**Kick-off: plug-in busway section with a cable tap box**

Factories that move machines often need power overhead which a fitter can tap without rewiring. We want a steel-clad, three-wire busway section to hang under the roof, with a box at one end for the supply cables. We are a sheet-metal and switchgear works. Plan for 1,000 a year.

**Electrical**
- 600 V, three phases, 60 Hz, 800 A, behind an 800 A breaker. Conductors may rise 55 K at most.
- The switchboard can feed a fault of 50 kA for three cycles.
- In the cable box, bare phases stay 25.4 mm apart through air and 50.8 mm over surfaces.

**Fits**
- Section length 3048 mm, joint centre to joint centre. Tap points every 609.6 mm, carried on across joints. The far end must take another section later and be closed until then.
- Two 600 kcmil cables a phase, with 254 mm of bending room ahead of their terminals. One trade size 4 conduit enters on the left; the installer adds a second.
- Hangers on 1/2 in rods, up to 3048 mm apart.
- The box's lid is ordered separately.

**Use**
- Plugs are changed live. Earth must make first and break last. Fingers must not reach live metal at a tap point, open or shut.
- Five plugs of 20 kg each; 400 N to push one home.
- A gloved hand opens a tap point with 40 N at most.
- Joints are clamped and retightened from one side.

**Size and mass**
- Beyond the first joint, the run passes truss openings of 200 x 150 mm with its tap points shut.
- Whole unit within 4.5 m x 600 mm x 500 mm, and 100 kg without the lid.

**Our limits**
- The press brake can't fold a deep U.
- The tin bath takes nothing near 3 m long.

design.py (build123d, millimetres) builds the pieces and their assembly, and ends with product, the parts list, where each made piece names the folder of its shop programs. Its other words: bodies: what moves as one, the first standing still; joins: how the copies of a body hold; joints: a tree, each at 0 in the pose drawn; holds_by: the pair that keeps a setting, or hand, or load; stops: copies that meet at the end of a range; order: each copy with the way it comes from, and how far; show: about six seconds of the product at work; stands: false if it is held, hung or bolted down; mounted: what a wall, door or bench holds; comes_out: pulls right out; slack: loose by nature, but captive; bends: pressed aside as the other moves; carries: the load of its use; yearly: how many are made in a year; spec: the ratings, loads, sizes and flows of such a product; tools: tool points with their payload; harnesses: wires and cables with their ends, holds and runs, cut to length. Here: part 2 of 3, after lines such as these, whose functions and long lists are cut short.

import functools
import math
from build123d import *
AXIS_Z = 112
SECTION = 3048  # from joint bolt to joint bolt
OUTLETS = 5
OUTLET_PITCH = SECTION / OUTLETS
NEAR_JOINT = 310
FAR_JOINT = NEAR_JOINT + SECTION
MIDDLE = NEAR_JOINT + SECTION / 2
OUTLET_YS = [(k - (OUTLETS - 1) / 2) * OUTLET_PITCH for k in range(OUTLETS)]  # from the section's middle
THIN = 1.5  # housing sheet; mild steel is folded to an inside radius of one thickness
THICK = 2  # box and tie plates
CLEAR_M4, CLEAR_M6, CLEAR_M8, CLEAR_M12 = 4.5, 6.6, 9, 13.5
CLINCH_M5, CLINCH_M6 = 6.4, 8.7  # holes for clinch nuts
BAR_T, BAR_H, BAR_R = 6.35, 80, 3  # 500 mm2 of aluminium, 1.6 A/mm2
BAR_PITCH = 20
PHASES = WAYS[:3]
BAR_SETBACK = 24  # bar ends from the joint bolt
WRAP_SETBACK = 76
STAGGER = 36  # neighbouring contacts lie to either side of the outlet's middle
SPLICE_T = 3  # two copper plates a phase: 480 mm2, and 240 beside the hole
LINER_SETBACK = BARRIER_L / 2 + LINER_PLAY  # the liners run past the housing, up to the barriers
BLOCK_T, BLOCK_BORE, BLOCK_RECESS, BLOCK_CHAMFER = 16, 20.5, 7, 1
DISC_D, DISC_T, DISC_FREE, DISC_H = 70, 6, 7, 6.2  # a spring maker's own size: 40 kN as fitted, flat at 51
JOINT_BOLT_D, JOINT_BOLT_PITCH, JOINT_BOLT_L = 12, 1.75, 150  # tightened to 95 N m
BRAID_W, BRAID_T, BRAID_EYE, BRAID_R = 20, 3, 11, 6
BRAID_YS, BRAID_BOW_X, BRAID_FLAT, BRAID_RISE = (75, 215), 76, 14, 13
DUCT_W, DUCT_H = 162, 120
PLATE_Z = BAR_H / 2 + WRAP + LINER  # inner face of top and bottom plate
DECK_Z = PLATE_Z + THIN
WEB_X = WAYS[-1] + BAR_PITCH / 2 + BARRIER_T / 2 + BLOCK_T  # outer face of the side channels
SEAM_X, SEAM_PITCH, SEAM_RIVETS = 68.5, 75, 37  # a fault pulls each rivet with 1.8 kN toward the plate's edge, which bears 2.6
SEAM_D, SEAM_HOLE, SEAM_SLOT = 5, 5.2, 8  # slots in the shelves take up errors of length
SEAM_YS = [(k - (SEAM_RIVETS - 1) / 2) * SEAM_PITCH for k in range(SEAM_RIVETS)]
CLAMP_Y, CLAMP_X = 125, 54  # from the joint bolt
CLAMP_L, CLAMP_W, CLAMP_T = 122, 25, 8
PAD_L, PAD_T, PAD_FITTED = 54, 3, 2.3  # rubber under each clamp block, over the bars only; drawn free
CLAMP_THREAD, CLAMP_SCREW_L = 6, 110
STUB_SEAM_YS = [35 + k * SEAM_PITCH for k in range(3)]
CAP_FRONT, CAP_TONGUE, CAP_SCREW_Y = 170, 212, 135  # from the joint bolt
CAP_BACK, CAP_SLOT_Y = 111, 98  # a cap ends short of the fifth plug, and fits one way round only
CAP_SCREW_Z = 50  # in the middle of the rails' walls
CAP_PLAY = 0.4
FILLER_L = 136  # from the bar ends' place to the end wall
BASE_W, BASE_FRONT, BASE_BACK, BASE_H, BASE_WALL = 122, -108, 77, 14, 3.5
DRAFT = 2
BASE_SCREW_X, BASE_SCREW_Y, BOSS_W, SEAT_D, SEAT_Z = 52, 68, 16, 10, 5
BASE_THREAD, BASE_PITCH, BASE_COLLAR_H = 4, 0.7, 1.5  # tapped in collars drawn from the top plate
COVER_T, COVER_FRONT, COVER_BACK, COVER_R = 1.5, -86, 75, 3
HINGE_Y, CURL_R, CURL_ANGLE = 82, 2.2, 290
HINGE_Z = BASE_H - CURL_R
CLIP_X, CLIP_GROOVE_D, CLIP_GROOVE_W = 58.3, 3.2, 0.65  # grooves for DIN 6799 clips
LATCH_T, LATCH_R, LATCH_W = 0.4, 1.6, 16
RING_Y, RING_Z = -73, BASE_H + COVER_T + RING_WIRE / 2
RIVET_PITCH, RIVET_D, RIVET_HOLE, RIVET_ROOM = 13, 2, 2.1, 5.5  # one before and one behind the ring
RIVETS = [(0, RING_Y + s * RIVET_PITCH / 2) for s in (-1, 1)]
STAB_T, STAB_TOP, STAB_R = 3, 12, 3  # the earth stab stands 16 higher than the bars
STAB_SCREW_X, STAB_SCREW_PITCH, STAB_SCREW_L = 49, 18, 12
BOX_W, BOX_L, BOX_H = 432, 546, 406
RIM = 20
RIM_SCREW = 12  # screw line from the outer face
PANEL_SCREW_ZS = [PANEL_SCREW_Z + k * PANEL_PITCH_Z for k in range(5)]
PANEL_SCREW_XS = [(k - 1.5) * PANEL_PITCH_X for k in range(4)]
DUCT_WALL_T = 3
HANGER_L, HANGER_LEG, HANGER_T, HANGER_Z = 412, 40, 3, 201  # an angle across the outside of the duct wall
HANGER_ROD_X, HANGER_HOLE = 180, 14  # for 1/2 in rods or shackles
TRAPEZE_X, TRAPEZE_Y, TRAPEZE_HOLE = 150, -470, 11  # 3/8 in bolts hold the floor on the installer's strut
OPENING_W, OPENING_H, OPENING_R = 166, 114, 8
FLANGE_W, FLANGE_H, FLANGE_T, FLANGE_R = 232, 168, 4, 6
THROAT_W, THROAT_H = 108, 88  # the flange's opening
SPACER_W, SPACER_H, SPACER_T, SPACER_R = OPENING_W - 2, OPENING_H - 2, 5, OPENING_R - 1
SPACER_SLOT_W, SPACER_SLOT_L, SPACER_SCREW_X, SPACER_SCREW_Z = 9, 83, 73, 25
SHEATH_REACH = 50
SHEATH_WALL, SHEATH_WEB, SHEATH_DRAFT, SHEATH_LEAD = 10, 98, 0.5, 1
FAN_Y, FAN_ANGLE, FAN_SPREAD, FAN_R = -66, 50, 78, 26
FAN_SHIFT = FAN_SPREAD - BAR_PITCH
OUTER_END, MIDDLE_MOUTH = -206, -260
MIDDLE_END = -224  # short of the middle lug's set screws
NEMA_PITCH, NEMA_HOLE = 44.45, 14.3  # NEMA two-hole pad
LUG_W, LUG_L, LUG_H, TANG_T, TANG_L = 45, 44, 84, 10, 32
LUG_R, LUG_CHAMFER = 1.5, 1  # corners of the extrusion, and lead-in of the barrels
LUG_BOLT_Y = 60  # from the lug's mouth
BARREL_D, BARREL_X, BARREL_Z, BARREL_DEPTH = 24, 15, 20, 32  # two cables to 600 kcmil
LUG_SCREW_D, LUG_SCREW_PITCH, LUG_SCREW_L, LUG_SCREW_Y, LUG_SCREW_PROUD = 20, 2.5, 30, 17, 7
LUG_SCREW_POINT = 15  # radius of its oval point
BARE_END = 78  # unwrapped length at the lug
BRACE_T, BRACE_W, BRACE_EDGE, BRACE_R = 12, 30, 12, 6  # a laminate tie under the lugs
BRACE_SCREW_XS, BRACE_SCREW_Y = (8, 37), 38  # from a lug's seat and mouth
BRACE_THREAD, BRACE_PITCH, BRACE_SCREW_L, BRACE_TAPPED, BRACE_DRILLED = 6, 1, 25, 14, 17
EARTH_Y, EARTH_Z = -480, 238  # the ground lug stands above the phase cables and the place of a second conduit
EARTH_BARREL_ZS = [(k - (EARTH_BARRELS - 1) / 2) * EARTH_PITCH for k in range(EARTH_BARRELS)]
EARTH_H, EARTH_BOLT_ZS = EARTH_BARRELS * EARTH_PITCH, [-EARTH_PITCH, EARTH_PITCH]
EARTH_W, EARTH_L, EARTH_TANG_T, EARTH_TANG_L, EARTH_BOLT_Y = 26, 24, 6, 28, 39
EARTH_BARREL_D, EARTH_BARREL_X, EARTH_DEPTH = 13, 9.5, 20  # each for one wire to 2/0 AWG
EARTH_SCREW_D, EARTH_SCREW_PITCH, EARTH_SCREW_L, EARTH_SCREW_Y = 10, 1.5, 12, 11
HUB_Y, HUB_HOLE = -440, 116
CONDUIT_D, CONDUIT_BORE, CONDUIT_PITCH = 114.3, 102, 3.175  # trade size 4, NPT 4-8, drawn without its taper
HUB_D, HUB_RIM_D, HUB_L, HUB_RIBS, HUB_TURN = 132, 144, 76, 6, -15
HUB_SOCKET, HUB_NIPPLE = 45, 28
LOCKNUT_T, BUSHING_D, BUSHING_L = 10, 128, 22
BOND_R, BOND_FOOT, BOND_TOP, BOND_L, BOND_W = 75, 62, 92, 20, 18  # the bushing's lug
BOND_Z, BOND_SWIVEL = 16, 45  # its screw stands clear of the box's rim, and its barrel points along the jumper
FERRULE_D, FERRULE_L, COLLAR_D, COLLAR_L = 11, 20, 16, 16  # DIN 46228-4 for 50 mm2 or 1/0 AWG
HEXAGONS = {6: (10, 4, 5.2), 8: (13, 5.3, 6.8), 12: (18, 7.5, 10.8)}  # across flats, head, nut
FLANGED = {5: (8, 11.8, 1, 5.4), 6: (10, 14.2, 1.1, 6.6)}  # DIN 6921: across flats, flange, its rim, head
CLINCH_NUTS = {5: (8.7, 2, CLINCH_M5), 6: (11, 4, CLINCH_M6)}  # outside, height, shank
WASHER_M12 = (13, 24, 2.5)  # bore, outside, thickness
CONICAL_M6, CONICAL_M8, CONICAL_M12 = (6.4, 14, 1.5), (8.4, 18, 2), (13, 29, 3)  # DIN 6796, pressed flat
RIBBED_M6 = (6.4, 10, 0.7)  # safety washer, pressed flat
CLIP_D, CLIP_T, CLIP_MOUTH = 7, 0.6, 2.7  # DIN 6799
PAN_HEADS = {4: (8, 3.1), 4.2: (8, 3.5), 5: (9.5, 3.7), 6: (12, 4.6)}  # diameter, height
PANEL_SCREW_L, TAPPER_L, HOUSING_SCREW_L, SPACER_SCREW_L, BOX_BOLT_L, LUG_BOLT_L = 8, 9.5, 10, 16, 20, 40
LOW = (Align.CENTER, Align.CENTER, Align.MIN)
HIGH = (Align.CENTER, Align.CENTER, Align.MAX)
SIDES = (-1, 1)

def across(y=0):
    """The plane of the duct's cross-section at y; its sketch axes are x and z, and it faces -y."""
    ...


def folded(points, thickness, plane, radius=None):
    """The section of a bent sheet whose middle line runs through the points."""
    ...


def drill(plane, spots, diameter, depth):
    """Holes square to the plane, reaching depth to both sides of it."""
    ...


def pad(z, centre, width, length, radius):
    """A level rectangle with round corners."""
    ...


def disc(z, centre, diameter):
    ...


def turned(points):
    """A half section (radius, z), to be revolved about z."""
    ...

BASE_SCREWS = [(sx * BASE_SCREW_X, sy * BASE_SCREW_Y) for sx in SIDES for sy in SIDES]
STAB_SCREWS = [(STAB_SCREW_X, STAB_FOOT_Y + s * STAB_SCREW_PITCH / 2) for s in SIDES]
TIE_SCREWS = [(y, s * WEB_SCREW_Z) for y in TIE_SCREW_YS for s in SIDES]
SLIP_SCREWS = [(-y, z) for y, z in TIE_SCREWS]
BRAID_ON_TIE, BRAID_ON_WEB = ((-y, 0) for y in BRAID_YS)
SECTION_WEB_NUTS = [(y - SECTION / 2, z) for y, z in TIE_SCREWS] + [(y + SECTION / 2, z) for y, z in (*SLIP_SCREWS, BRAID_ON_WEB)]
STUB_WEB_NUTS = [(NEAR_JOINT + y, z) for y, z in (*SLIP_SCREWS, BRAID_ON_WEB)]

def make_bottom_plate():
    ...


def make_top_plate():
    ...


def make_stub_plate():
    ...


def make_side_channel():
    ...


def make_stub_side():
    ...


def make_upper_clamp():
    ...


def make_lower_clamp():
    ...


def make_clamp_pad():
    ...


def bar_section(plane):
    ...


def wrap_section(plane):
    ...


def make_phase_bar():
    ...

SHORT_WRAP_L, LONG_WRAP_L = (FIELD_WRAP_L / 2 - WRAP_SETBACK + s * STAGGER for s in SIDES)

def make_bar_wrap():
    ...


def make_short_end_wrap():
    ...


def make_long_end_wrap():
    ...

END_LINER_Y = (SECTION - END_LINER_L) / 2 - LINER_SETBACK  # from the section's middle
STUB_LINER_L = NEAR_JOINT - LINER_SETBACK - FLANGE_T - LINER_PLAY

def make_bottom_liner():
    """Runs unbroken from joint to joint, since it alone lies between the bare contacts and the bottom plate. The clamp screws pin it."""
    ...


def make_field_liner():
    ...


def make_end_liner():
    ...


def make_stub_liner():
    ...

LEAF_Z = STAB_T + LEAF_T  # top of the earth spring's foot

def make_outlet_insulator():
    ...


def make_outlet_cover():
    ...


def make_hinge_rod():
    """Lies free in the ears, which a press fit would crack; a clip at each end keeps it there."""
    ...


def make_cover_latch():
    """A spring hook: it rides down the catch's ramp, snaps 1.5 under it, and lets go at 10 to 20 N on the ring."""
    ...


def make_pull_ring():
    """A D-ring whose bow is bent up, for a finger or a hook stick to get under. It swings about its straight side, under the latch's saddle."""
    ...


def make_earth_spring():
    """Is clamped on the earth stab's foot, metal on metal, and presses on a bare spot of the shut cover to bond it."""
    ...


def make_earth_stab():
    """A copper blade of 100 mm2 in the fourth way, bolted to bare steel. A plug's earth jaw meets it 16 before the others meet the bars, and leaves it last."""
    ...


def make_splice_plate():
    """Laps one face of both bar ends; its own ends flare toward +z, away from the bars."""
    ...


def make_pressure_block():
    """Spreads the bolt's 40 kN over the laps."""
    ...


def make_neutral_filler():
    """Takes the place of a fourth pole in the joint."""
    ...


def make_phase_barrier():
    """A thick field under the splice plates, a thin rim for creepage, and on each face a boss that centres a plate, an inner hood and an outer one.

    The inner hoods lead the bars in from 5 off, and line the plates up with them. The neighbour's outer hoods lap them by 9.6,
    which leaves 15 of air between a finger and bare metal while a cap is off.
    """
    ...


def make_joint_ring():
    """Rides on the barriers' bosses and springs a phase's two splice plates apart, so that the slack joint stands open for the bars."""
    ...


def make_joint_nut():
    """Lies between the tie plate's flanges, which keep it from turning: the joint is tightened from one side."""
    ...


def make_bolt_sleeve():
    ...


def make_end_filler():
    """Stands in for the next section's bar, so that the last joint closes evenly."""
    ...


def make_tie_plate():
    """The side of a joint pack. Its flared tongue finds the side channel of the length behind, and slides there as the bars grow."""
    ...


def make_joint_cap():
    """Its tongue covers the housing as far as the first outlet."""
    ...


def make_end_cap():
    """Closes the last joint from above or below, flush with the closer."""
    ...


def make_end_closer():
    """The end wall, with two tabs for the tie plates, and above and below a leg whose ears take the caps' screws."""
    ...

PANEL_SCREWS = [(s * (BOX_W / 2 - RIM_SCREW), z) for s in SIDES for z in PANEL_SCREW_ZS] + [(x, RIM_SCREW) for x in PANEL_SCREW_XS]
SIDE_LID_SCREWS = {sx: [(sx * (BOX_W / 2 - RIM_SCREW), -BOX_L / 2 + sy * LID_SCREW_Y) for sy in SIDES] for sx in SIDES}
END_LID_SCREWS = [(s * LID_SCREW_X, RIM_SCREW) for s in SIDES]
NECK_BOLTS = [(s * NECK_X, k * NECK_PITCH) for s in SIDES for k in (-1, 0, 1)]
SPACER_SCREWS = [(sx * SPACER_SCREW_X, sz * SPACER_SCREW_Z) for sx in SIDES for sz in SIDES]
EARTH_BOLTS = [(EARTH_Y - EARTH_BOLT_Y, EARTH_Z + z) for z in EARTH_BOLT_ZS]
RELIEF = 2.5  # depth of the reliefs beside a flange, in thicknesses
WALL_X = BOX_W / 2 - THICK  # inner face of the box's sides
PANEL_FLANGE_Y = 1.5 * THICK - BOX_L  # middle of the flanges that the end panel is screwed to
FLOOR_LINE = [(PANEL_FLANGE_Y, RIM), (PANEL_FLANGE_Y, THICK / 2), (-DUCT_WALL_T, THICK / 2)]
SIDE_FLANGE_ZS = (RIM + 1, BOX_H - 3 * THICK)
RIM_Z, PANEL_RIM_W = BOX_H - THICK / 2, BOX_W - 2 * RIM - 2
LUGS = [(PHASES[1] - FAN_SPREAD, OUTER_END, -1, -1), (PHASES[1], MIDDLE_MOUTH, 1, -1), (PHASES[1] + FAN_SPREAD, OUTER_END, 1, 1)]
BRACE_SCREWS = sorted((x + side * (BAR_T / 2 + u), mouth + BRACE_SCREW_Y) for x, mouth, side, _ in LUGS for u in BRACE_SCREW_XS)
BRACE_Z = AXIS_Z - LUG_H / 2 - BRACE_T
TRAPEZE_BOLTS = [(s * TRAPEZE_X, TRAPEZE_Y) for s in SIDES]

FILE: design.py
# Floor, sides and duct wall are welded at their corners and ground, since the brake can't fold so deep a U
def make_box_floor():
    with BuildPart() as floor:
        extrude(folded(FLOOR_LINE, THICK, Plane.YZ), WALL_X, both=True)
        drill(across(PANEL_FLANGE_Y), [(x, RIM_SCREW) for x in PANEL_SCREW_XS], CLINCH_M5, THICK)
        drill(Plane.XY, TRAPEZE_BOLTS, TRAPEZE_HOLE, THICK)
    return floor.part


def box_side(s):
    """The side toward s * x, with a rim on top and a flange for the end panel."""
    x, y, edge, (first, last) = s * (WALL_X + THICK / 2), PANEL_FLANGE_Y, s * (BOX_W / 2 - RIM), SIDE_FLANGE_ZS
    face, relief = y - THICK / 2, RELIEF * THICK
    with BuildPart() as side:
        extrude(folded([(x, 0), (x, RIM_Z), (edge, RIM_Z)], THICK, across(face)), -DUCT_WALL_T - face, dir=(0, 1, 0))
        with Locations((x, face, (first + last) / 2)):
            Box(THICK, 2 * relief, last - first + 2 * THICK, mode=Mode.SUBTRACT)
        extrude(folded([(x, face + relief), (x, y), (edge, y)], THICK, Plane.XY.offset(first)), last - first, dir=(0, 0, 1))
        drill(across(y), [(s * (BOX_W / 2 - RIM_SCREW), z) for z in PANEL_SCREW_ZS], CLINCH_M5, THICK)
        drill(Plane.XY.offset(RIM_Z), SIDE_LID_SCREWS[s], CLINCH_M5, THICK)
    return side.part


def make_left_side():
    with BuildPart() as side:
        add(box_side(-1))
        drill(Plane.YZ.offset(-WALL_X), [(HUB_Y, AXIS_Z)], HUB_HOLE, THICK)
    return side.part


def make_right_side():
    with BuildPart() as side:
        add(box_side(1))
        drill(Plane.YZ.offset(WALL_X), EARTH_BOLTS, CLEAR_M8, THICK)
    return side.part


def rim_line(thickness, start):
    return [(thickness / 2, start), (thickness / 2, BOX_H - thickness / 2), (RIM, BOX_H - thickness / 2)]


def end_wall(thickness):
    """Its outer face is y = 0; the rim turns in toward +y, between the rims of the sides."""
    relief = RELIEF * thickness
    with BuildPart() as panel:
        with BuildSketch(across()):
            with Locations((0, BOX_H / 2)):
                RectangleRounded(BOX_W, BOX_H, THICK)
            with Locations((0, BOX_H)):
                Rectangle(PANEL_RIM_W + 2 * thickness, 2 * relief, mode=Mode.SUBTRACT)
        extrude(amount=-thickness)
        extrude(folded(rim_line(thickness, BOX_H - relief), thickness, Plane.YZ), PANEL_RIM_W / 2, both=True)
    return panel.part


def make_end_panel():
    with BuildPart() as panel:
        add(end_wall(THICK))
        drill(across(), PANEL_SCREWS, CLEAR_M6, THICK)  # wide, to suit a welded body
        drill(Plane.XY.offset(BOX_H), END_LID_SCREWS, CLINCH_M5, THICK)
    return panel.part


def make_duct_wall():
    with BuildPart() as wall:
        add(end_wall(DUCT_WALL_T))
        with BuildSketch(across()):
            with Locations((0, AXIS_Z)):
                RectangleRounded(OPENING_W, OPENING_H, OPENING_R)
        extrude(amount=-DUCT_WALL_T, mode=Mode.SUBTRACT)
        drill(across(), [(x, AXIS_Z + z) for x, z in NECK_BOLTS], CLEAR_M8, DUCT_WALL_T)
        drill(Plane.XY.offset(BOX_H), END_LID_SCREWS, CLINCH_M5, DUCT_WALL_T)
    return wall.part


HANGER_RODS = [(s * HANGER_ROD_X, (HANGER_LEG + HANGER_T) / 2) for s in SIDES]


def make_hanger_angle():
    """Lifts and hangs the box, and passes the pull of the upper neck bolts to its sides, so that the duct wall stays flat."""
    with BuildPart() as angle:
        with BuildSketch(Plane.YZ):
            Rectangle(HANGER_LEG, HANGER_T, align=Align.MIN)
            Rectangle(HANGER_T, HANGER_LEG, align=Align.MIN)
        extrude(amount=HANGER_L / 2, both=True)
        drill(Plane.XY, HANGER_RODS, HANGER_HOLE, HANGER_T)
    return angle.part


def make_neck_flange():
    """Is welded to the ends of the stub's sides and bolted to the box, whose overhang bends it with up to 175 N m until the box is hung."""
    with BuildPart() as flange:
        with BuildSketch(across()):
            RectangleRounded(FLANGE_W, FLANGE_H, FLANGE_R)
            RectangleRounded(THROAT_W, THROAT_H, FLANGE_R, mode=Mode.SUBTRACT)
        extrude(amount=-FLANGE_T)
        drill(across(), NECK_BOLTS, CLEAR_M8, FLANGE_T)
        drill(across(), SPACER_SCREWS, CLINCH_M6, FLANGE_T)
    return flange.part


def bar_slot(z, x, wall=0):
    """The outline of a bar's slot in the spacer, or of a wall round it."""
    with BuildSketch(Plane.XY.offset(z)) as outline:
        with Locations((x, 0)):
            SlotOverall(SPACER_SLOT_L + 2 * wall, SPACER_SLOT_W + 2 * wall, rotation=90)
    return outline.sketch


def make_bar_spacer():
    """Closes the wall's opening. Its three joined sheaths hold the terminal bars together in a fault, up to where they fan out."""
    waist = SHEATH_REACH - SHEATH_LEAD
    with BuildPart() as spacer:
        extrude(pad(0, (0, 0), SPACER_W, SPACER_H, SPACER_R), SPACER_T, taper=DRAFT)
        extrude(pad(0, (PHASES[1], 0), 2 * BAR_PITCH, SHEATH_WEB, 1), SHEATH_REACH, taper=DRAFT / 2)
        for x in PHASES:
            extrude(bar_slot(SHEATH_REACH, x, SHEATH_WALL), -SHEATH_REACH, taper=-SHEATH_DRAFT)
        for x in PHASES:
            extrude(bar_slot(waist, x), -waist, taper=-SHEATH_DRAFT, mode=Mode.SUBTRACT)
            extrude(bar_slot(waist, x), SHEATH_LEAD, taper=-45, mode=Mode.SUBTRACT)
        for spot in SPACER_SCREWS:
            extrude(disc(0, spot, CLEAR_M6), SPACER_T, taper=-DRAFT, mode=Mode.SUBTRACT)
    return spacer.part


FAN_RUN = FAN_SHIFT / math.tan(math.radians(FAN_ANGLE))


def fan_path(start, end):
    """The middle line of an outer terminal bar, which steps out toward +x."""
    with BuildLine() as path:
        FilletPolyline((0, start), (0, FAN_Y), (FAN_SHIFT, FAN_Y - FAN_RUN), (FAN_SHIFT, end), radius=FAN_R)
    return path.wire()


def nema_holes(end):
    return [(end + LUG_BOLT_Y, s * NEMA_PITCH / 2) for s in SIDES]


TERMINAL_START, SLEEVE_START = NEAR_JOINT - BAR_SETBACK, NEAR_JOINT - WRAP_SETBACK


def make_outer_terminal():
    with BuildPart() as bar:
        sweep(bar_section(across(TERMINAL_START)), fan_path(TERMINAL_START, OUTER_END))
        drill(Plane.YZ.offset(FAN_SHIFT), nema_holes(OUTER_END), NEMA_HOLE, BAR_T)
    return bar.part


def make_outer_sleeve():
    """Heat-shrink tubing, as thick as the section's tape, which follows the bends."""
    with BuildPart() as sleeve:
        sweep(wrap_section(across(SLEEVE_START)), fan_path(SLEEVE_START, OUTER_END + BARE_END))
    return sleeve.part


def make_middle_terminal():
    with BuildPart() as bar:
        extrude(bar_section(across(TERMINAL_START)), TERMINAL_START - MIDDLE_END)
        drill(Plane.YZ, nema_holes(MIDDLE_MOUTH), NEMA_HOLE, BAR_T)
    return bar.part


def make_middle_sleeve():
    with BuildPart() as sleeve:
        extrude(wrap_section(across(SLEEVE_START)), SLEEVE_START - MIDDLE_MOUTH - BARE_END)
    return sleeve.part


def lug_section(width, length, tang_t, tang_l):
    """An L-shaped extrusion: its seat is x = 0, its mouth y = 0, and the tang points to +y."""
    with BuildSketch() as section:
        Polygon((0, 0), (width, 0), (width, length), (tang_t, length), (tang_t, length + tang_l), (0, length + tang_l), align=None)
        fillet(section.vertices(), LUG_R)
    return section.sketch


def barrels(spots, diameter, depth):
    """Flat-bottomed bores with a lead-in, from the lug's mouth."""
    with Locations(*[across() * Location(spot) for spot in spots]):
        CounterSinkHole(diameter / 2, diameter / 2 + LUG_CHAMFER, depth, counter_sink_angle=90)


def cable_lug(barrel_x, screw_face, feet):
    """Two barrels, their set screws in the face at x = screw_face, and tapped holes for the brace in the ends named by feet."""
    braced = [(x, BRACE_SCREW_Y) for x in BRACE_SCREW_XS]
    with BuildPart() as lug:
        extrude(lug_section(LUG_W, LUG_L, TANG_T, TANG_L), LUG_H / 2, both=True)
        barrels([(barrel_x, s * BARREL_Z) for s in SIDES], BARREL_D, BARREL_DEPTH)
        drill(Plane.YZ.offset(screw_face), [(LUG_SCREW_Y, s * BARREL_Z) for s in SIDES], LUG_SCREW_D, abs(screw_face - barrel_x))  # tapped M20
        drill(Plane.YZ, nema_holes(0), NEMA_HOLE, TANG_T)
        for s in feet:
            drill(Plane.XY.offset(s * LUG_H / 2), braced, BRACE_THREAD - BRACE_PITCH, BRACE_DRILLED)
            drill(Plane.XY.offset(s * LUG_H / 2), braced, BRACE_THREAD, BRACE_TAPPED)  # tapped M6
    return lug.part


def make_phase_lug():
    """The lug of an outer phase; the left one stands on its other end."""
    return cable_lug(BARREL_X, LUG_W, SIDES)


def make_middle_lug():
    """The same extrusion, drilled from its seat: its screws face left, where a key has 79 of room beside the next phase's cables"""
    return cable_lug(LUG_W - BARREL_X, 0, SIDES[:1])


def make_ground_lug():
    """One barrel a wire: the lowest takes the hub's bonding jumper, the other three are the installer's."""
    with BuildPart() as lug:
        extrude(lug_section(EARTH_W, EARTH_L, EARTH_TANG_T, EARTH_TANG_L), EARTH_H / 2, both=True)
        barrels([(EARTH_BARREL_X, z) for z in EARTH_BARREL_ZS], EARTH_BARREL_D, EARTH_DEPTH)
        drill(Plane.YZ.offset(EARTH_W), [(EARTH_SCREW_Y, z) for z in EARTH_BARREL_ZS], EARTH_SCREW_D, EARTH_W - EARTH_BARREL_X)  # tapped M10
        drill(Plane.YZ, [(EARTH_BOLT_Y, z) for z in EARTH_BOLT_ZS], CLEAR_M8, EARTH_TANG_T)
    return lug.part


def brace_outline():
    (left, row), _, (first, front), (last, _), _, (right, _) = BRACE_SCREWS
    with BuildSketch() as outline:
        with Locations((left - BRACE_EDGE, row - BRACE_EDGE)):
            Rectangle(right - left + 2 * BRACE_EDGE, BRACE_W, align=Align.MIN)
        with Locations((first - BRACE_EDGE, front - BRACE_EDGE)):
            Rectangle(last - first + 2 * BRACE_EDGE, row - front, align=Align.MIN)
        fillet(outline.vertices(), BRACE_R)
    return outline.sketch


def make_lug_brace():
    """Ties the three lugs together, clear of the box. The forces of a fault, up to 3 kN a lug, add up to nothing and cancel in it."""
    with BuildPart() as brace:
        extrude(brace_outline(), BRACE_T)
        drill(Plane.XY, BRACE_SCREWS, CLEAR_M6, BRACE_T)
    return brace.part


# ================================================================ bought parts
def make_conduit_hub():
    """Its shoulder is z = 0, the socket for the conduit points to +z."""
    r, rim, thread, bore = HUB_D / 2, HUB_RIM_D / 2, CONDUIT_D / 2, CONDUIT_BORE / 2
    band, bead, groove = 6, HUB_L - 6, HUB_L - 30
    outside = [(thread, -HUB_NIPPLE), (thread, 0), (rim - 2, 0), (rim - 2, band), (r, band), (r, groove - 3), (r - 1.5, groove - 2), (r - 1.5, groove + 2), (r, groove + 3), (r, bead), (rim, bead), (rim, HUB_L - 2), (rim - 2, HUB_L)]
    inside = [(thread, HUB_L), (thread, HUB_L - HUB_SOCKET), (bore, HUB_L - HUB_SOCKET), (bore, -HUB_NIPPLE)]
    with BuildPart() as hub:
        revolve(turned(outside + inside), Axis.Z)
        with PolarLocations(r, HUB_RIBS):
            Box(2 * (rim - r) - 2, 6, bead, align=LOW)
    return hub.part


def make_hub_locknut():
    with BuildPart() as nut:
        with BuildSketch():
            Circle(HUB_RIM_D / 2)
            with PolarLocations(HUB_RIM_D / 2, 8):
                Rectangle(10, 24, mode=Mode.SUBTRACT)
            Circle(CONDUIT_D / 2, mode=Mode.SUBTRACT)
        extrude(amount=LOCKNUT_T)
    return nut.part


def make_hub_bushing():
    """A threaded collar with an insulating throat, and a swivel lug for the bonding jumper on its +x side."""
    r, thread, bore, depth = BUSHING_D / 2, CONDUIT_D / 2, CONDUIT_BORE / 2, HUB_NIPPLE - THICK - LOCKNUT_T + 1
    with BuildPart() as bushing:
        revolve(turned([(thread, 0), (r, 0), (r, BUSHING_L), (bore, BUSHING_L), (bore, depth), (thread, depth)]), Axis.Z)
        fillet(bushing.edges().group_by(Axis.Z)[-1], 3)
        with Locations(Location((BOND_FOOT, 0, BOND_Z), (-BOND_SWIVEL, 0, 0))):
            Box(BOND_TOP - BOND_FOOT, BOND_L, BOND_W, align=(Align.MIN, Align.CENTER, Align.CENTER))
        with Locations(Location((BOND_R, 0, BOND_Z), (90 - BOND_SWIVEL, 0, 0))):
            Cylinder(EARTH_BARREL_D / 2, BOND_L, mode=Mode.SUBTRACT)
        drill(Plane.YZ.offset(BOND_TOP), [(0, BOND_Z)], EARTH_SCREW_D, BOND_TOP - BOND_R)  # tapped M10
    return bushing.part


def make_jumper_ferrule():
    """As crimped on the jumper: the filled tube points to -z, the collar to +z."""
    with BuildPart() as ferrule:
        tube, collar = FERRULE_D / 2, COLLAR_D / 2
        revolve(turned([(0, -FERRULE_L), (tube, -FERRULE_L), (tube, 1), (collar, 4), (collar, COLLAR_L), (0, COLLAR_L)]), Axis.Z)
    return ferrule.part


def hexagon(flats, height):
    """A hexagon with its corners turned off, standing on z = 0."""
    corner = flats / math.sqrt(3)
    rise = (corner - flats / 2) * math.tan(math.radians(30))
    with BuildPart() as head:
        with BuildSketch():
            RegularPolygon(flats / 2, 6, major_radius=False)
        extrude(amount=height)
        outline = [(0, 0), (flats / 2 - 0.1, 0), (corner + 0.1, rise), (corner + 0.1, height - rise), (flats / 2 - 0.1, height), (0, height)]
        revolve(turned(outline), Axis.Z, mode=Mode.INTERSECT)
    return head.part


def hex_bolt(d, length):
    with BuildPart() as bolt:
        add(hexagon(*HEXAGONS[d][:2]))
        Cylinder(d / 2, length, align=HIGH)
        chamfer(bolt.edges().sort_by(Axis.Z)[0], 0.6)
    return bolt.part


def hex_nut(d):
    with BuildPart() as nut:
        add(hexagon(HEXAGONS[d][0], HEXAGONS[d][2]))
        Hole(d / 2)
    return nut.part


def flanged_hexagon(d, height):
    """The flange's serrations bite into the sheet: they lock the thread and carry the earth."""
    flats, flange, rim, _ = FLANGED[d]
    with BuildPart() as head:
        add(hexagon(flats, height))
        revolve(turned([(0, 0), (flange / 2, 0), (flange / 2, rim), (0, 3 * rim)]), Axis.Z)
    return head.part


def flange_screw(d):
    with BuildPart() as screw:
        add(flanged_hexagon(d, FLANGED[d][3]))
        Cylinder(d / 2, HOUSING_SCREW_L, align=HIGH)
        chamfer(screw.edges().sort_by(Axis.Z)[0], 0.1 * d)
    return screw.part


def washer(bore, outside, thickness):
    with BuildPart() as ring:
        Cylinder(outside / 2, thickness, align=LOW)
        Hole(bore / 2)
    return ring.part


def pan_screw(d, length, point=False):
    head_d, head_h = PAN_HEADS[d]
    with BuildPart() as screw:
        tip = [(0, -length), (0.1 * d, -length), (d / 2, 0.8 * d - length)] if point else [(0, -length), (d / 2 - 0.6, -length), (d / 2, 0.6 - length)]
        revolve(turned([*tip, (d / 2, 0), (head_d / 2, 0), (head_d / 2, head_h), (0, head_h)]), Axis.Z)
        fillet(screw.edges().sort_by(Axis.Z)[-1], head_h / 2)
        with Locations((0, 0, head_h)):
            for angle in (0, 90):
                Box(0.9 * d, 0.2 * d, head_h, rotation=(0, 0, angle), mode=Mode.SUBTRACT)
    return screw.part


def set_screw(d, length):
    with BuildPart() as screw:
        Cylinder(d / 2, length, align=HIGH)
        chamfer(screw.edges().sort_by(Axis.Z)[0], 0.6)
        with BuildSketch():
            RegularPolygon(d / 4, 6, major_radius=False)
        extrude(amount=-0.39 * length, mode=Mode.SUBTRACT)
    return screw.part


def make_lug_set_screw():
    """Its oval point follows the barrel down to 23 mm2, and so grips a 2 AWG cable."""
    with BuildPart() as screw:
        add(set_screw(LUG_SCREW_D, LUG_SCREW_L))
        with BuildSketch(Plane.XZ):
            SlotOverall(2 * LUG_SCREW_L, 2 * LUG_SCREW_POINT, rotation=90)
            split(bisect_by=Plane.YZ)
        revolve(axis=Axis.Z, mode=Mode.INTERSECT)
    return screw.part


def make_earth_braid():
    """Carries the earth from a tie plate to the housing that it slides on, in a bow over its tongue."""
    (near, far), high, low = BRAID_YS, WEB_X + THICK + BRAID_T / 2, WEB_X + BRAID_T / 2
    line = [(high, BRAID_EYE - near), (high, -near - BRAID_FLAT), (BRAID_BOW_X, -near - BRAID_FLAT - BRAID_RISE),
            (BRAID_BOW_X, BRAID_FLAT + BRAID_RISE - far), (low, BRAID_FLAT - far), (low, -BRAID_EYE - far)]
    with BuildPart() as braid:
        extrude(folded(line, BRAID_T, Plane.XY, BRAID_R), BRAID_W / 2, both=True)
        drill(Plane.YZ.offset(WEB_X), [BRAID_ON_TIE, BRAID_ON_WEB], CLEAR_M6, THICK + BRAID_T)
    return braid.part


def clinch_nut(d):
    outside, height, shank = CLINCH_NUTS[d]
    with BuildPart() as nut:
        Cylinder(outside / 2, height, align=LOW)
        Cylinder(shank / 2, 0.9, align=HIGH)
        Hole(d / 2)
    return nut.part


def make_joint_washer():
    with BuildPart() as cone:
        rise = DISC_H - DISC_T
        revolve(turned([(6.5, rise), (DISC_D / 2 - 2, 0), (DISC_D / 2, 0), (DISC_D / 2, DISC_T), (11, DISC_H), (6.5, DISC_H)]), Axis.Z)
    return cone.part


def make_hinge_clip():
    with BuildPart() as clip:
        add(washer(CLIP_GROOVE_D, CLIP_D, CLIP_T))
        with Locations((CLIP_D / 2, 0)):
            Box(CLIP_D, CLIP_MOUTH, CLIP_T, align=LOW, mode=Mode.SUBTRACT)
    return clip.part


def solid_rivet(d, grip):
    head_r, head_h = 1.75 * d / 2, 0.6 * d
    with BuildPart() as rivet:
        with BuildSketch(Plane.XZ):
            with BuildLine():
                Polyline((head_r, 0), (d / 2, 0), (d / 2, -grip), (head_r, -grip))
                TangentArc((0, -grip - head_h), (head_r, -grip), tangent=(1, 0))
                Line((0, -grip - head_h), (0, head_h))
                TangentArc((0, head_h), (head_r, 0), tangent=(1, 0))
            make_face()
        revolve(axis=Axis.Z)
    return rivet.part


# ================================================================ places
def on_axis(y=0, x=0, z=0, turn=(0, 0, 0)):
    return Location((x, y, AXIS_Z + z), turn)


def facing(x, y, z, way):
    """The place of a fastener whose z axis points that way."""
    along = (0, 0, 1) if way[2] == 0 else (0, 1, 0)
    return Location(Plane((x, y, z), x_dir=along, z_dir=way))


def in_stack(x, y, way=1):
    """A flat piece of a joint, its length along the duct and its z toward way * x."""
    return Location(Plane((x, y, AXIS_Z), x_dir=(0, 1, 0), z_dir=(way, 0, 0)))


UPRIGHT, ROLLED, ENDWISE, FLIPPED = (0, 0, 0), (0, 180, 0), (0, 0, 180), (180, 0, 0)
JOINT_YS = [NEAR_JOINT, FAR_JOINT]
OUTLET_PLACES = [on_axis(MIDDLE + y, z=DECK_Z) for y in OUTLET_YS]
PHASE_PLACES = [on_axis(MIDDLE, x, turn=ENDWISE if k % 2 else UPRIGHT) for k, x in enumerate(PHASES)]
OUTER_PLACES = [on_axis(0, PHASES[0], turn=ROLLED), on_axis(0, PHASES[2])]
CLAMP_YS = [NEAR_JOINT + CLAMP_Y, FAR_JOINT - CLAMP_Y, NEAR_JOINT - CLAMP_Y]
# seams: lower then upper of the section, lower then upper of the stub
SEAMS = [(sx * SEAM_X, y, sz) for ys in ([MIDDLE + y for y in SEAM_YS], STUB_SEAM_YS) for sz in SIDES for sx in SIDES for y in ys]
# webs: left then right of the section, of the stub and of the closer
WEB_NUT_ROWS = [[(MIDDLE + y, z) for y, z in SECTION_WEB_NUTS], STUB_WEB_NUTS, [(FAR_JOINT + y, z) for y, z in TIE_SCREWS]]
WEBS = [(s, y, AXIS_Z + z) for row in WEB_NUT_ROWS for s in SIDES for y, z in row]
TIE_PLACES = [on_axis(y, turn=turn) for y in JOINT_YS for turn in (ROLLED, UPRIGHT)]
# caps: over and under the near joint, then under and over the far one; the left screws of each, then the right
CAP_ENDS = (-CAP_SLOT_Y, CAP_SCREW_Y)
CAPS = [(NEAR_JOINT, 1), (NEAR_JOINT, -1), (FAR_JOINT, -1), (FAR_JOINT, 1)]
CAP_SCREWS = [(sx, y + end, AXIS_Z + sz * CAP_SCREW_Z) for y, sz in CAPS for sx in SIDES for end in CAP_ENDS]
CLAMP_Z = DECK_Z + PAD_FITTED
STAB_SEATS = [(x, y, z) for (x, y), z in zip(STAB_SCREWS, (LEAF_Z, STAB_T))]
# one joint's stack from left to right: each piece, its middle and the way that it faces
STACK = [("Pressure block", BLOCK_T / 2 - WEB_X, 1), ("Phase barrier", PHASES[0] - BAR_PITCH / 2, 1)]
for phase in PHASES:
    left, right = (("Splice plate", phase + s * (BAR_T + SPLICE_T) / 2, s) for s in SIDES)
    STACK += [left, ("Joint ring", phase, 1), right, ("Phase barrier", phase + BAR_PITCH / 2, 1)]
STACK += [("Neutral filler", WEB_X - BLOCK_T - BAR_PITCH / 2, -1), ("Pressure block", WEB_X - BLOCK_T / 2, -1)]
LUG_PLACES = [on_axis(mouth, x + side * BAR_T / 2, turn=UPRIGHT if side > 0 else ROLLED) for x, mouth, side, _ in LUGS]
LUG_BOLTS = [(x, y, AXIS_Z + z, side) for x, mouth, side, _ in LUGS for y, z in nema_holes(mouth)]
LUG_NUTS = [(x + side * (BAR_T / 2 + TANG_T), y, z, side) for x, y, z, side in LUG_BOLTS]
LUG_SCREWS = [(x + side * (BAR_T + LUG_W) / 2 + way * (LUG_W / 2 + LUG_SCREW_PROUD), mouth + LUG_SCREW_Y, AXIS_Z + s * BARREL_Z, way) for x, mouth, side, way in LUGS for s in SIDES]
LID_SCREWS = SIDE_LID_SCREWS[-1] + SIDE_LID_SCREWS[1] + [(x, y - BOX_L) for x, y in END_LID_SCREWS] + [(x, -y) for x, y in END_LID_SCREWS]
LID_NUTS = [(x, y, BOX_H - (DUCT_WALL_T if y == -RIM_SCREW else THICK)) for x, y in LID_SCREWS]
TIE_X = WEB_X + THICK
# the jumper's ferrules, each pressed to the far side of its barrel: in the bushing's lug and in the ground lug
FERRULE_SHIFT = (EARTH_BARREL_D - FERRULE_D) / 2
BOND_X = LOCKNUT_T + BOND_Z - WALL_X
FROM_BUSHING, FROM_LUG = Vector(0, 1).rotate(Axis.Z, -BOND_SWIVEL), Vector(0, 1)
AT_BUSHING = Vector(BOND_X, HUB_Y, AXIS_Z + BOND_R - FERRULE_SHIFT) + BOND_L / 2 * FROM_BUSHING
AT_LUG = Vector(WALL_X - EARTH_BARREL_X + FERRULE_SHIFT, EARTH_Y + FERRULE_L - EARTH_DEPTH + 1, EARTH_Z + EARTH_BARREL_ZS[0])
FERRULES = [(AT_BUSHING, FROM_BUSHING), (AT_LUG, FROM_LUG)]

EARTH_SCREW_TIPS = [(AT_LUG.X - FERRULE_D / 2, AT_LUG.Z), *[(WALL_X - EARTH_BARREL_X - EARTH_BARREL_D / 2, EARTH_Z + z) for z in EARTH_BARREL_ZS[1:]]]


def stacked(name):
    return [in_stack(x, y, way) for y in JOINT_YS for piece, x, way in STACK if piece == name]


if __name__ == "__main__":
    side, stub_side, stub_plate, stub_liner = make_side_channel(), make_stub_side(), make_stub_plate(), make_stub_liner()
    bar, wrap, field_liner, end_liner = make_phase_bar(), make_bar_wrap(), make_field_liner(), make_end_liner()
    upper_clamp, lower_clamp, clamp_screw = make_upper_clamp(), make_lower_clamp(), hex_bolt(CLAMP_THREAD, CLAMP_SCREW_L)
    insulator, cover, latch, rivet = make_outlet_insulator(), make_outlet_cover(), make_cover_latch(), solid_rivet(RIVET_D, COVER_T + LATCH_T)
    rod, clip, m6_ribbed = make_hinge_rod(), make_hinge_clip(), washer(*RIBBED_M6)
    splice, barrier, block, neutral, sleeve = make_splice_plate(), make_phase_barrier(), make_pressure_block(), make_neutral_filler(), make_bolt_sleeve()
    filler, tie, joint_cap, joint_washer, joint_bolt = make_end_filler(), make_tie_plate(), make_joint_cap(), make_joint_washer(), hex_bolt(JOINT_BOLT_D, JOINT_BOLT_L)
    terminal, terminal_sleeve, lug = make_outer_terminal(), make_outer_sleeve(), make_phase_lug()
    short_wrap, long_wrap, clamp_pad, seam_rivet = make_short_end_wrap(), make_long_end_wrap(), make_clamp_pad(), solid_rivet(SEAM_D, 2 * THIN)
    joint_ring, joint_nut, braid, stab, end_cap = make_joint_ring(), make_joint_nut(), make_earth_braid(), make_earth_stab(), make_end_cap()
    slip_screw, stab_screw, brace_screw, m6_conical = hex_bolt(6, HOUSING_SCREW_L), hex_bolt(6, STAB_SCREW_L), hex_bolt(BRACE_THREAD, BRACE_SCREW_L), washer(*CONICAL_M6)
    m5, m5_clinch, m6, m6_clinch = flange_screw(5), clinch_nut(5), flange_screw(6), clinch_nut(6)
    m8, m8_nut, m8_conical = hex_bolt(8, BOX_BOLT_L), hex_nut(8), washer(*CONICAL_M8)
    m12, m12_nut, m12_washer, m12_conical = hex_bolt(12, LUG_BOLT_L), hex_nut(12), washer(*WASHER_M12), washer(*CONICAL_M12)
    outlet_screw, panel_screw = pan_screw(BASE_THREAD, HOUSING_SCREW_L), pan_screw(5, PANEL_SCREW_L)
    tapper, spacer_screw = pan_screw(4.2, TAPPER_L, point=True), pan_screw(6, SPACER_SCREW_L)
    lug_screw, earth_screw = make_lug_set_screw(), set_screw(EARTH_SCREW_D, EARTH_SCREW_L)
    ferrule, earth_spring, pull_ring = make_jumper_ferrule(), make_earth_spring(), make_pull_ring()

    assembly = Compound(children=[
        Location() * make_box_floor(),  # Box floor-1
        Location() * make_left_side(),  # Left side-1
        Location() * make_right_side(),  # Right side-1
        Location((0, -BOX_L, 0)) * make_end_panel(),  # End panel-1
        Location((0, 0, 0), ENDWISE) * make_duct_wall(),  # Duct wall-1
        Location((0, 0, HANGER_Z)) * make_hanger_angle(),  # Hanger angle-1
        *[facing(x, 2 * THICK - BOX_L, z, (0, 1, 0)) * m5_clinch for x, z in PANEL_SCREWS],  # Panel nut
        *[facing(x, -BOX_L, z, (0, -1, 0)) * panel_screw for x, z in PANEL_SCREWS],  # Panel screw
        *[Location(spot, FLIPPED) * m5_clinch for spot in LID_NUTS],  # Lid nut
        *[Location((x, y, BOX_H)) * m5 for x, y in LID_SCREWS],  # Lid screw
        facing(-BOX_W / 2, HUB_Y, AXIS_Z, (-1, 0, 0)) * Rot(Z=HUB_TURN) * make_conduit_hub(),  # Conduit hub-1
        facing(-WALL_X, HUB_Y, AXIS_Z, (1, 0, 0)) * make_hub_locknut(),  # Hub locknut-1
        facing(LOCKNUT_T - WALL_X, HUB_Y, AXIS_Z, (1, 0, 0)) * make_hub_bushing(),  # Hub bushing-1
        Location((WALL_X, EARTH_Y, EARTH_Z), ENDWISE) * make_ground_lug(),  # Ground lug-1
        *[facing(*spot, tuple(way)) * ferrule for spot, way in FERRULES],  # Jumper ferrule
        Location((BOND_X, HUB_Y, AT_BUSHING.Z + FERRULE_D / 2 + EARTH_SCREW_L)) * earth_screw,  # Bushing screw-1
        *[facing(x - EARTH_SCREW_L, EARTH_Y - EARTH_SCREW_Y, z, (-1, 0, 0)) * earth_screw for x, z in EARTH_SCREW_TIPS],  # Ground set screw
        *[facing(BOX_W / 2, y, z, (1, 0, 0)) * m8 for y, z in EARTH_BOLTS],  # Ground bolt
        *[facing(WALL_X - EARTH_TANG_T, y, z, (-1, 0, 0)) * m8_conical for y, z in EARTH_BOLTS],  # Ground washer
        *[facing(WALL_X - EARTH_TANG_T - CONICAL_M8[2], y, z, (-1, 0, 0)) * m8_nut for y, z in EARTH_BOLTS],  # Ground nut
        on_axis() * make_neck_flange(),  # Neck flange-1
        *[facing(x, FLANGE_T, AXIS_Z + z, (0, 1, 0)) * m8 for x, z in NECK_BOLTS],  # Neck bolt
        *[facing(x, -DUCT_WALL_T, AXIS_Z + z, (0, -1, 0)) * m8_conical for x, z in NECK_BOLTS],  # Neck washer
        *[facing(x, -DUCT_WALL_T - CONICAL_M8[2], AXIS_Z + z, (0, -1, 0)) * m8_nut for x, z in NECK_BOLTS],  # Neck nut
        on_axis(turn=(90, 0, 0)) * make_bar_spacer(),  # Bar spacer-1
        *[facing(x, FLANGE_T, AXIS_Z + z, (0, 1, 0)) * m6_clinch for x, z in SPACER_SCREWS],  # Spacer nut
        *[facing(x, -SPACER_T, AXIS_Z + z, (0, -1, 0)) * spacer_screw for x, z in SPACER_SCREWS],  # Spacer screw
        *[place * terminal for place in OUTER_PLACES],  # Outer terminal
        *[place * terminal_sleeve for place in OUTER_PLACES],  # Outer sleeve
        on_axis(0, PHASES[1]) * make_middle_terminal(),  # Middle terminal-1
        on_axis(0, PHASES[1]) * make_middle_sleeve(),  # Middle sleeve-1
        *[place * lug for place in LUG_PLACES[::2]],  # Phase lug
        LUG_PLACES[1] * make_middle_lug(),  # Middle lug-1
        *[facing(x, y, z, (s, 0, 0)) * lug_screw for x, y, z, s in LUG_SCREWS],  # Lug set screw
        *[facing(x - s * BAR_T / 2, y, z, (-s, 0, 0)) * m12_conical for x, y, z, s in LUG_BOLTS],  # Lug conical washer
        *[facing(x - s * (BAR_T / 2 + CONICAL_M12[2]), y, z, (-s, 0, 0)) * m12 for x, y, z, s in LUG_BOLTS],  # Lug bolt
        *[facing(x, y, z, (s, 0, 0)) * m12_washer for x, y, z, s in LUG_NUTS],  # Lug washer
        *[facing(x + s * WASHER_M12[2], y, z, (s, 0, 0)) * m12_nut for x, y, z, s in LUG_NUTS],  # Lug nut
        Location((0, 0, BRACE_Z)) * make_lug_brace(),  # Lug brace-1
        *[Location((x, y, BRACE_Z), FLIPPED) * m6_conical for x, y in BRACE_SCREWS],  # Brace washer
        *[Location((x, y, BRACE_Z - CONICAL_M6[2]), FLIPPED) * brace_screw for x, y in BRACE_SCREWS],  # Brace screw
        *[on_axis(turn=turn) * stub_plate for turn in (ROLLED, UPRIGHT)],  # Stub plate
        *[on_axis(turn=turn) * stub_side for turn in (ROLLED, UPRIGHT)],  # Stub side
        *[on_axis(NEAR_JOINT - LINER_SETBACK - STUB_LINER_L / 2, turn=turn) * stub_liner for turn in (FLIPPED, UPRIGHT)],  # Stub liner
        *[place * bar for place in PHASE_PLACES],  # Phase bar
        *[place * Location((0, y - STAGGER + OUTLET_PITCH / 2)) * wrap for place in PHASE_PLACES for y in OUTLET_YS[:-1]],  # Bar wrap
        *[place * Location((0, WRAP_SETBACK - (SECTION - SHORT_WRAP_L) / 2)) * short_wrap for place in PHASE_PLACES],  # Short end wrap
        *[place * Location((0, (SECTION - LONG_WRAP_L) / 2 - WRAP_SETBACK)) * long_wrap for place in PHASE_PLACES],  # Long end wrap
        on_axis(MIDDLE, turn=FLIPPED) * make_bottom_liner(),  # Bottom liner-1
        *[on_axis(MIDDLE + y + OUTLET_PITCH / 2) * field_liner for y in OUTLET_YS[:-1]],  # Field liner
        *[on_axis(MIDDLE + s * END_LINER_Y) * end_liner for s in SIDES],  # End liner
        on_axis(MIDDLE, turn=ROLLED) * make_bottom_plate(),  # Bottom plate-1
        on_axis(MIDDLE) * make_top_plate(),  # Top plate-1
        *[on_axis(MIDDLE, turn=turn) * side for turn in (ROLLED, UPRIGHT)],  # Side channel
        *[facing(x, y, AXIS_Z + s * (PLATE_Z - THIN), (0, 0, -s)) * seam_rivet for x, y, s in SEAMS],  # Seam rivet
        *[facing(s * (WEB_X - THIN), y, z, (-s, 0, 0)) * m6_clinch for s, y, z in WEBS],  # Web nut
        *[place * facing(TIE_X, y, z, (1, 0, 0)) * m6 for place in TIE_PLACES for y, z in TIE_SCREWS],  # Web screw
        *[place * facing(TIE_X, y, z, (1, 0, 0)) * m6_conical for place in TIE_PLACES for y, z in SLIP_SCREWS],  # Slot washer
        *[place * facing(TIE_X + CONICAL_M6[2], y, z, (1, 0, 0)) * slip_screw for place in TIE_PLACES for y, z in SLIP_SCREWS],  # Slot screw
        *[place * braid for place in TIE_PLACES],  # Earth braid
        *[place * facing(WEB_X, *BRAID_ON_TIE, (-1, 0, 0)) * m6_clinch for place in TIE_PLACES],  # Braid nut
        *[place * facing(x + BRAID_T, *spot, (1, 0, 0)) * m6 for place in TIE_PLACES for x, spot in ((TIE_X, BRAID_ON_TIE), (WEB_X, BRAID_ON_WEB))],  # Braid screw
        *[on_axis(y, z=CLAMP_Z) * upper_clamp for y in CLAMP_YS],  # Upper clamp
        *[on_axis(y, z=-CLAMP_Z, turn=ROLLED) * lower_clamp for y in CLAMP_YS],  # Lower clamp
        *[on_axis(y, PHASES[1], s * CLAMP_Z, turn) * clamp_pad for y in CLAMP_YS for s, turn in ((1, FLIPPED), (-1, UPRIGHT))],  # Clamp pad
        *[on_axis(y, s * CLAMP_X, -CLAMP_Z - CLAMP_T, FLIPPED) * m6_ribbed for y in CLAMP_YS for s in SIDES],  # Clamp washer
        *[on_axis(y, s * CLAMP_X, -CLAMP_Z - CLAMP_T - RIBBED_M6[2], FLIPPED) * clamp_screw for y in CLAMP_YS for s in SIDES],  # Clamp screw
        *[place * insulator for place in OUTLET_PLACES],  # Outlet insulator
        *[place * stab for place in OUTLET_PLACES],  # Earth stab
        *[place * Location((x, y, -THIN), FLIPPED) * m6_clinch for place in OUTLET_PLACES for x, y in STAB_SCREWS],  # Stab nut
        *[place * Location((STAB_SCREW_X, 0, 0)) * earth_spring for place in OUTLET_PLACES],  # Earth spring
        *[place * Location(seat) * m6_ribbed for place in OUTLET_PLACES for seat in STAB_SEATS],  # Earth washer
        *[place * Location((x, y, z + RIBBED_M6[2])) * stab_screw for place in OUTLET_PLACES for x, y, z in STAB_SEATS],  # Stab screw
        *[place * Location((x, y, SEAT_Z)) * outlet_screw for place in OUTLET_PLACES for x, y in BASE_SCREWS],  # Outlet screw
        *[place * cover for place in OUTLET_PLACES],  # Outlet cover
        *[place * latch for place in OUTLET_PLACES],  # Cover latch
        *[place * Location((x, y, BASE_H + COVER_T + LATCH_T)) * rivet for place in OUTLET_PLACES for x, y in RIVETS],  # Latch rivet
        *[place * Location((0, RING_Y, RING_Z)) * pull_ring for place in OUTLET_PLACES],  # Pull ring
        *[place * facing(0, HINGE_Y, HINGE_Z, (1, 0, 0)) * rod for place in OUTLET_PLACES],  # Hinge rod
        *[place * facing(s * CLIP_X, HINGE_Y, HINGE_Z, (s, 0, 0)) * Rot(Z=180) * clip for place in OUTLET_PLACES for s in SIDES],  # Hinge clip
        *[place * splice for place in stacked("Splice plate")],  # Splice plate
        *[place * joint_ring for place in stacked("Joint ring")],  # Joint ring
        *[place * barrier for place in stacked("Phase barrier")],  # Phase barrier
        *[place * block for place in stacked("Pressure block")],  # Pressure block
        *[place * neutral for place in stacked("Neutral filler")],  # Neutral filler
        *[in_stack(0, y) * sleeve for y in JOINT_YS],  # Bolt sleeve
        *[place * tie for place in TIE_PLACES],  # Tie plate
        *[facing(s * TIE_X, y, AXIS_Z, (s, 0, 0)) * joint_washer for y in JOINT_YS for s in SIDES],  # Joint washer
        *[facing(-TIE_X - DISC_H, y, AXIS_Z, (-1, 0, 0)) * joint_bolt for y in JOINT_YS],  # Joint bolt
        *[facing(TIE_X + DISC_H, y, AXIS_Z, (1, 0, 0)) * joint_nut for y in JOINT_YS],  # Joint nut
        *[on_axis(NEAR_JOINT, turn=turn) * joint_cap for turn in (UPRIGHT, ROLLED)],  # Joint cap
        *[on_axis(FAR_JOINT, turn=turn) * end_cap for turn in (ROLLED, UPRIGHT)],  # End cap
        *[in_stack(x, FAR_JOINT + BAR_SETBACK + FILLER_L / 2) * filler for x in PHASES],  # End filler
        on_axis(FAR_JOINT) * make_end_closer(),  # End closer-1
        *[facing(s * (DUCT_W / 2 + CAP_PLAY + THIN), y, z, (s, 0, 0)) * tapper for s, y, z in CAP_SCREWS],  # Cap screw
    ])


# ================================================================ product
UP, DOWN, LEFT, RIGHT, FRONT, BACK = [0, 0, 1], [0, 0, -1], [-1, 0, 0], [1, 0, 0], [0, -1, 0], [0, 1, 0]
PAINT = "#6c949c paint"
TAPE = "#9a8c66 plastic"
TIN = "#d2d4d2 metal"
PROFILE = "#8a8f88 plastic"
LAMINATE = "#3b2c26 plastic"
MOULDING = "#26302f plastic"
ZINC_PLATED = {"material": "bolt steel 23MnB4", "finish": "zinc steel"}


def made(name, material, finish, **more):
    return {name: {"folder": name.lower().replace(" ", "_"), "material": material, "finish": finish, **more}}


def bought(name, size, **more):
    return {name: {"bought": size, **more}}


def tapped(d, pitch, starts, way, depth):
    return [{"male": False, "d": d, "pitch": pitch, "from": list(start), "to": [p + depth * w for p, w in zip(start, way)]} for start in starts]


def thread(male, d, pitch, start, end):
    return {"male": male, "d": d, "pitch": pitch, "from": [0, 0, start], "to": [0, 0, end]}


def lug_threads(screw_face, way, feet):
    screws = tapped(LUG_SCREW_D, LUG_SCREW_PITCH, [(screw_face, LUG_SCREW_Y, s * BARREL_Z) for s in SIDES], way, LUG_W - BARREL_X)
    return screws + [hole for s in feet for hole in tapped(BRACE_THREAD, BRACE_PITCH, [(x, BRACE_SCREW_Y, s * LUG_H / 2) for x in BRACE_SCREW_XS], [0, 0, -s], BRACE_TAPPED)]


def conduit_thread(male, start, end):
    return thread(male, CONDUIT_D, CONDUIT_PITCH, start, end)


def serrated(name, d, pitch, grams):
    size = f"serrated flange screw DIN 6921 M{d} x {HOUSING_SCREW_L}"
    return bought(name, size, **ZINC_PLATED, grams=grams, threads=[thread(True, d, pitch, 0, -HOUSING_SCREW_L)])


def copies(name, first, count=1):
    return [f"{name}-{n}" for n in range(first, first + count)]


def put(what, way=None, travel=30):
    step = {"put": [what] if isinstance(what, str) else what}
    return {**step, "from": way, "travel": travel} if way else step


def from_above(what, *ways):
    """Down through the open top of the box, round its rim, and into place."""
    return {"put": [what], "path": [*[[30 * w for w in way] for way in ways], [0, 0, BOX_H]]}


def against(way):
    return [-w for w in way]


def wraps(n):
    return [f"Short end wrap-{n}", *copies("Bar wrap", (n - 1) * (OUTLETS - 1) + 1, OUTLETS - 1), f"Long end wrap-{n}"]


def taped(n):
    return {"group": f"Phase bar-{n}", "steps": [put(f"Phase bar-{n}"), {"put": wraps(n), "in_place": "wound"}]}


def web_nuts(row, s):
    """The clinch nuts on side s of the section (row 0), the stub (1) or the closer (2)."""
    count = len(WEB_NUT_ROWS[row])
    return copies("Web nut", 2 * sum(map(len, WEB_NUT_ROWS[:row])) + (s > 0) * count + 1, count)


def fitted(piece, parts, side, way, travel=30):
    """The parts go onto that side of the piece at the bench, and then it goes in."""
    return [{"group": piece, "steps": [put(piece), put(parts, side)]}, put(f"@{piece}", way, travel)]


def wall_with_nuts(n, way):
    """Wall n of the box; the first two, its sides, also have nuts for the end panel."""
    wall, row = BOX_WALLS[n - 1], len(PANEL_SCREW_ZS)
    panel_nuts = [put(copies("Panel nut", (n - 1) * row + 1, row), BACK)] if n <= 2 else []
    return [{"group": wall, "steps": [put(wall), put(copies("Lid nut", 2 * n - 1, 2), DOWN), *panel_nuts]}, put(f"@{wall}", way)]


def seam_rivets(first, row, inward):
    """A yoke squeezer reaches round the rail from the side, and closes each rivet on an anvil bar that lies under the lip."""
    return [{"put": copies("Seam rivet", first + k * row, row), "path": [[0, 0, 15 * inward], [s * 30, 0, 0]]} for k, s in enumerate(SIDES)]


def clamp_steps(n):
    return [*fitted(f"Upper clamp-{n}", f"Clamp pad-{2 * n - 1}", DOWN, UP), *fitted(f"Lower clamp-{n}", f"Clamp pad-{2 * n}", UP, DOWN),
            put(copies("Clamp washer", 2 * n - 1, 2), DOWN), put(copies("Clamp screw", 2 * n - 1, 2), DOWN, 130)]
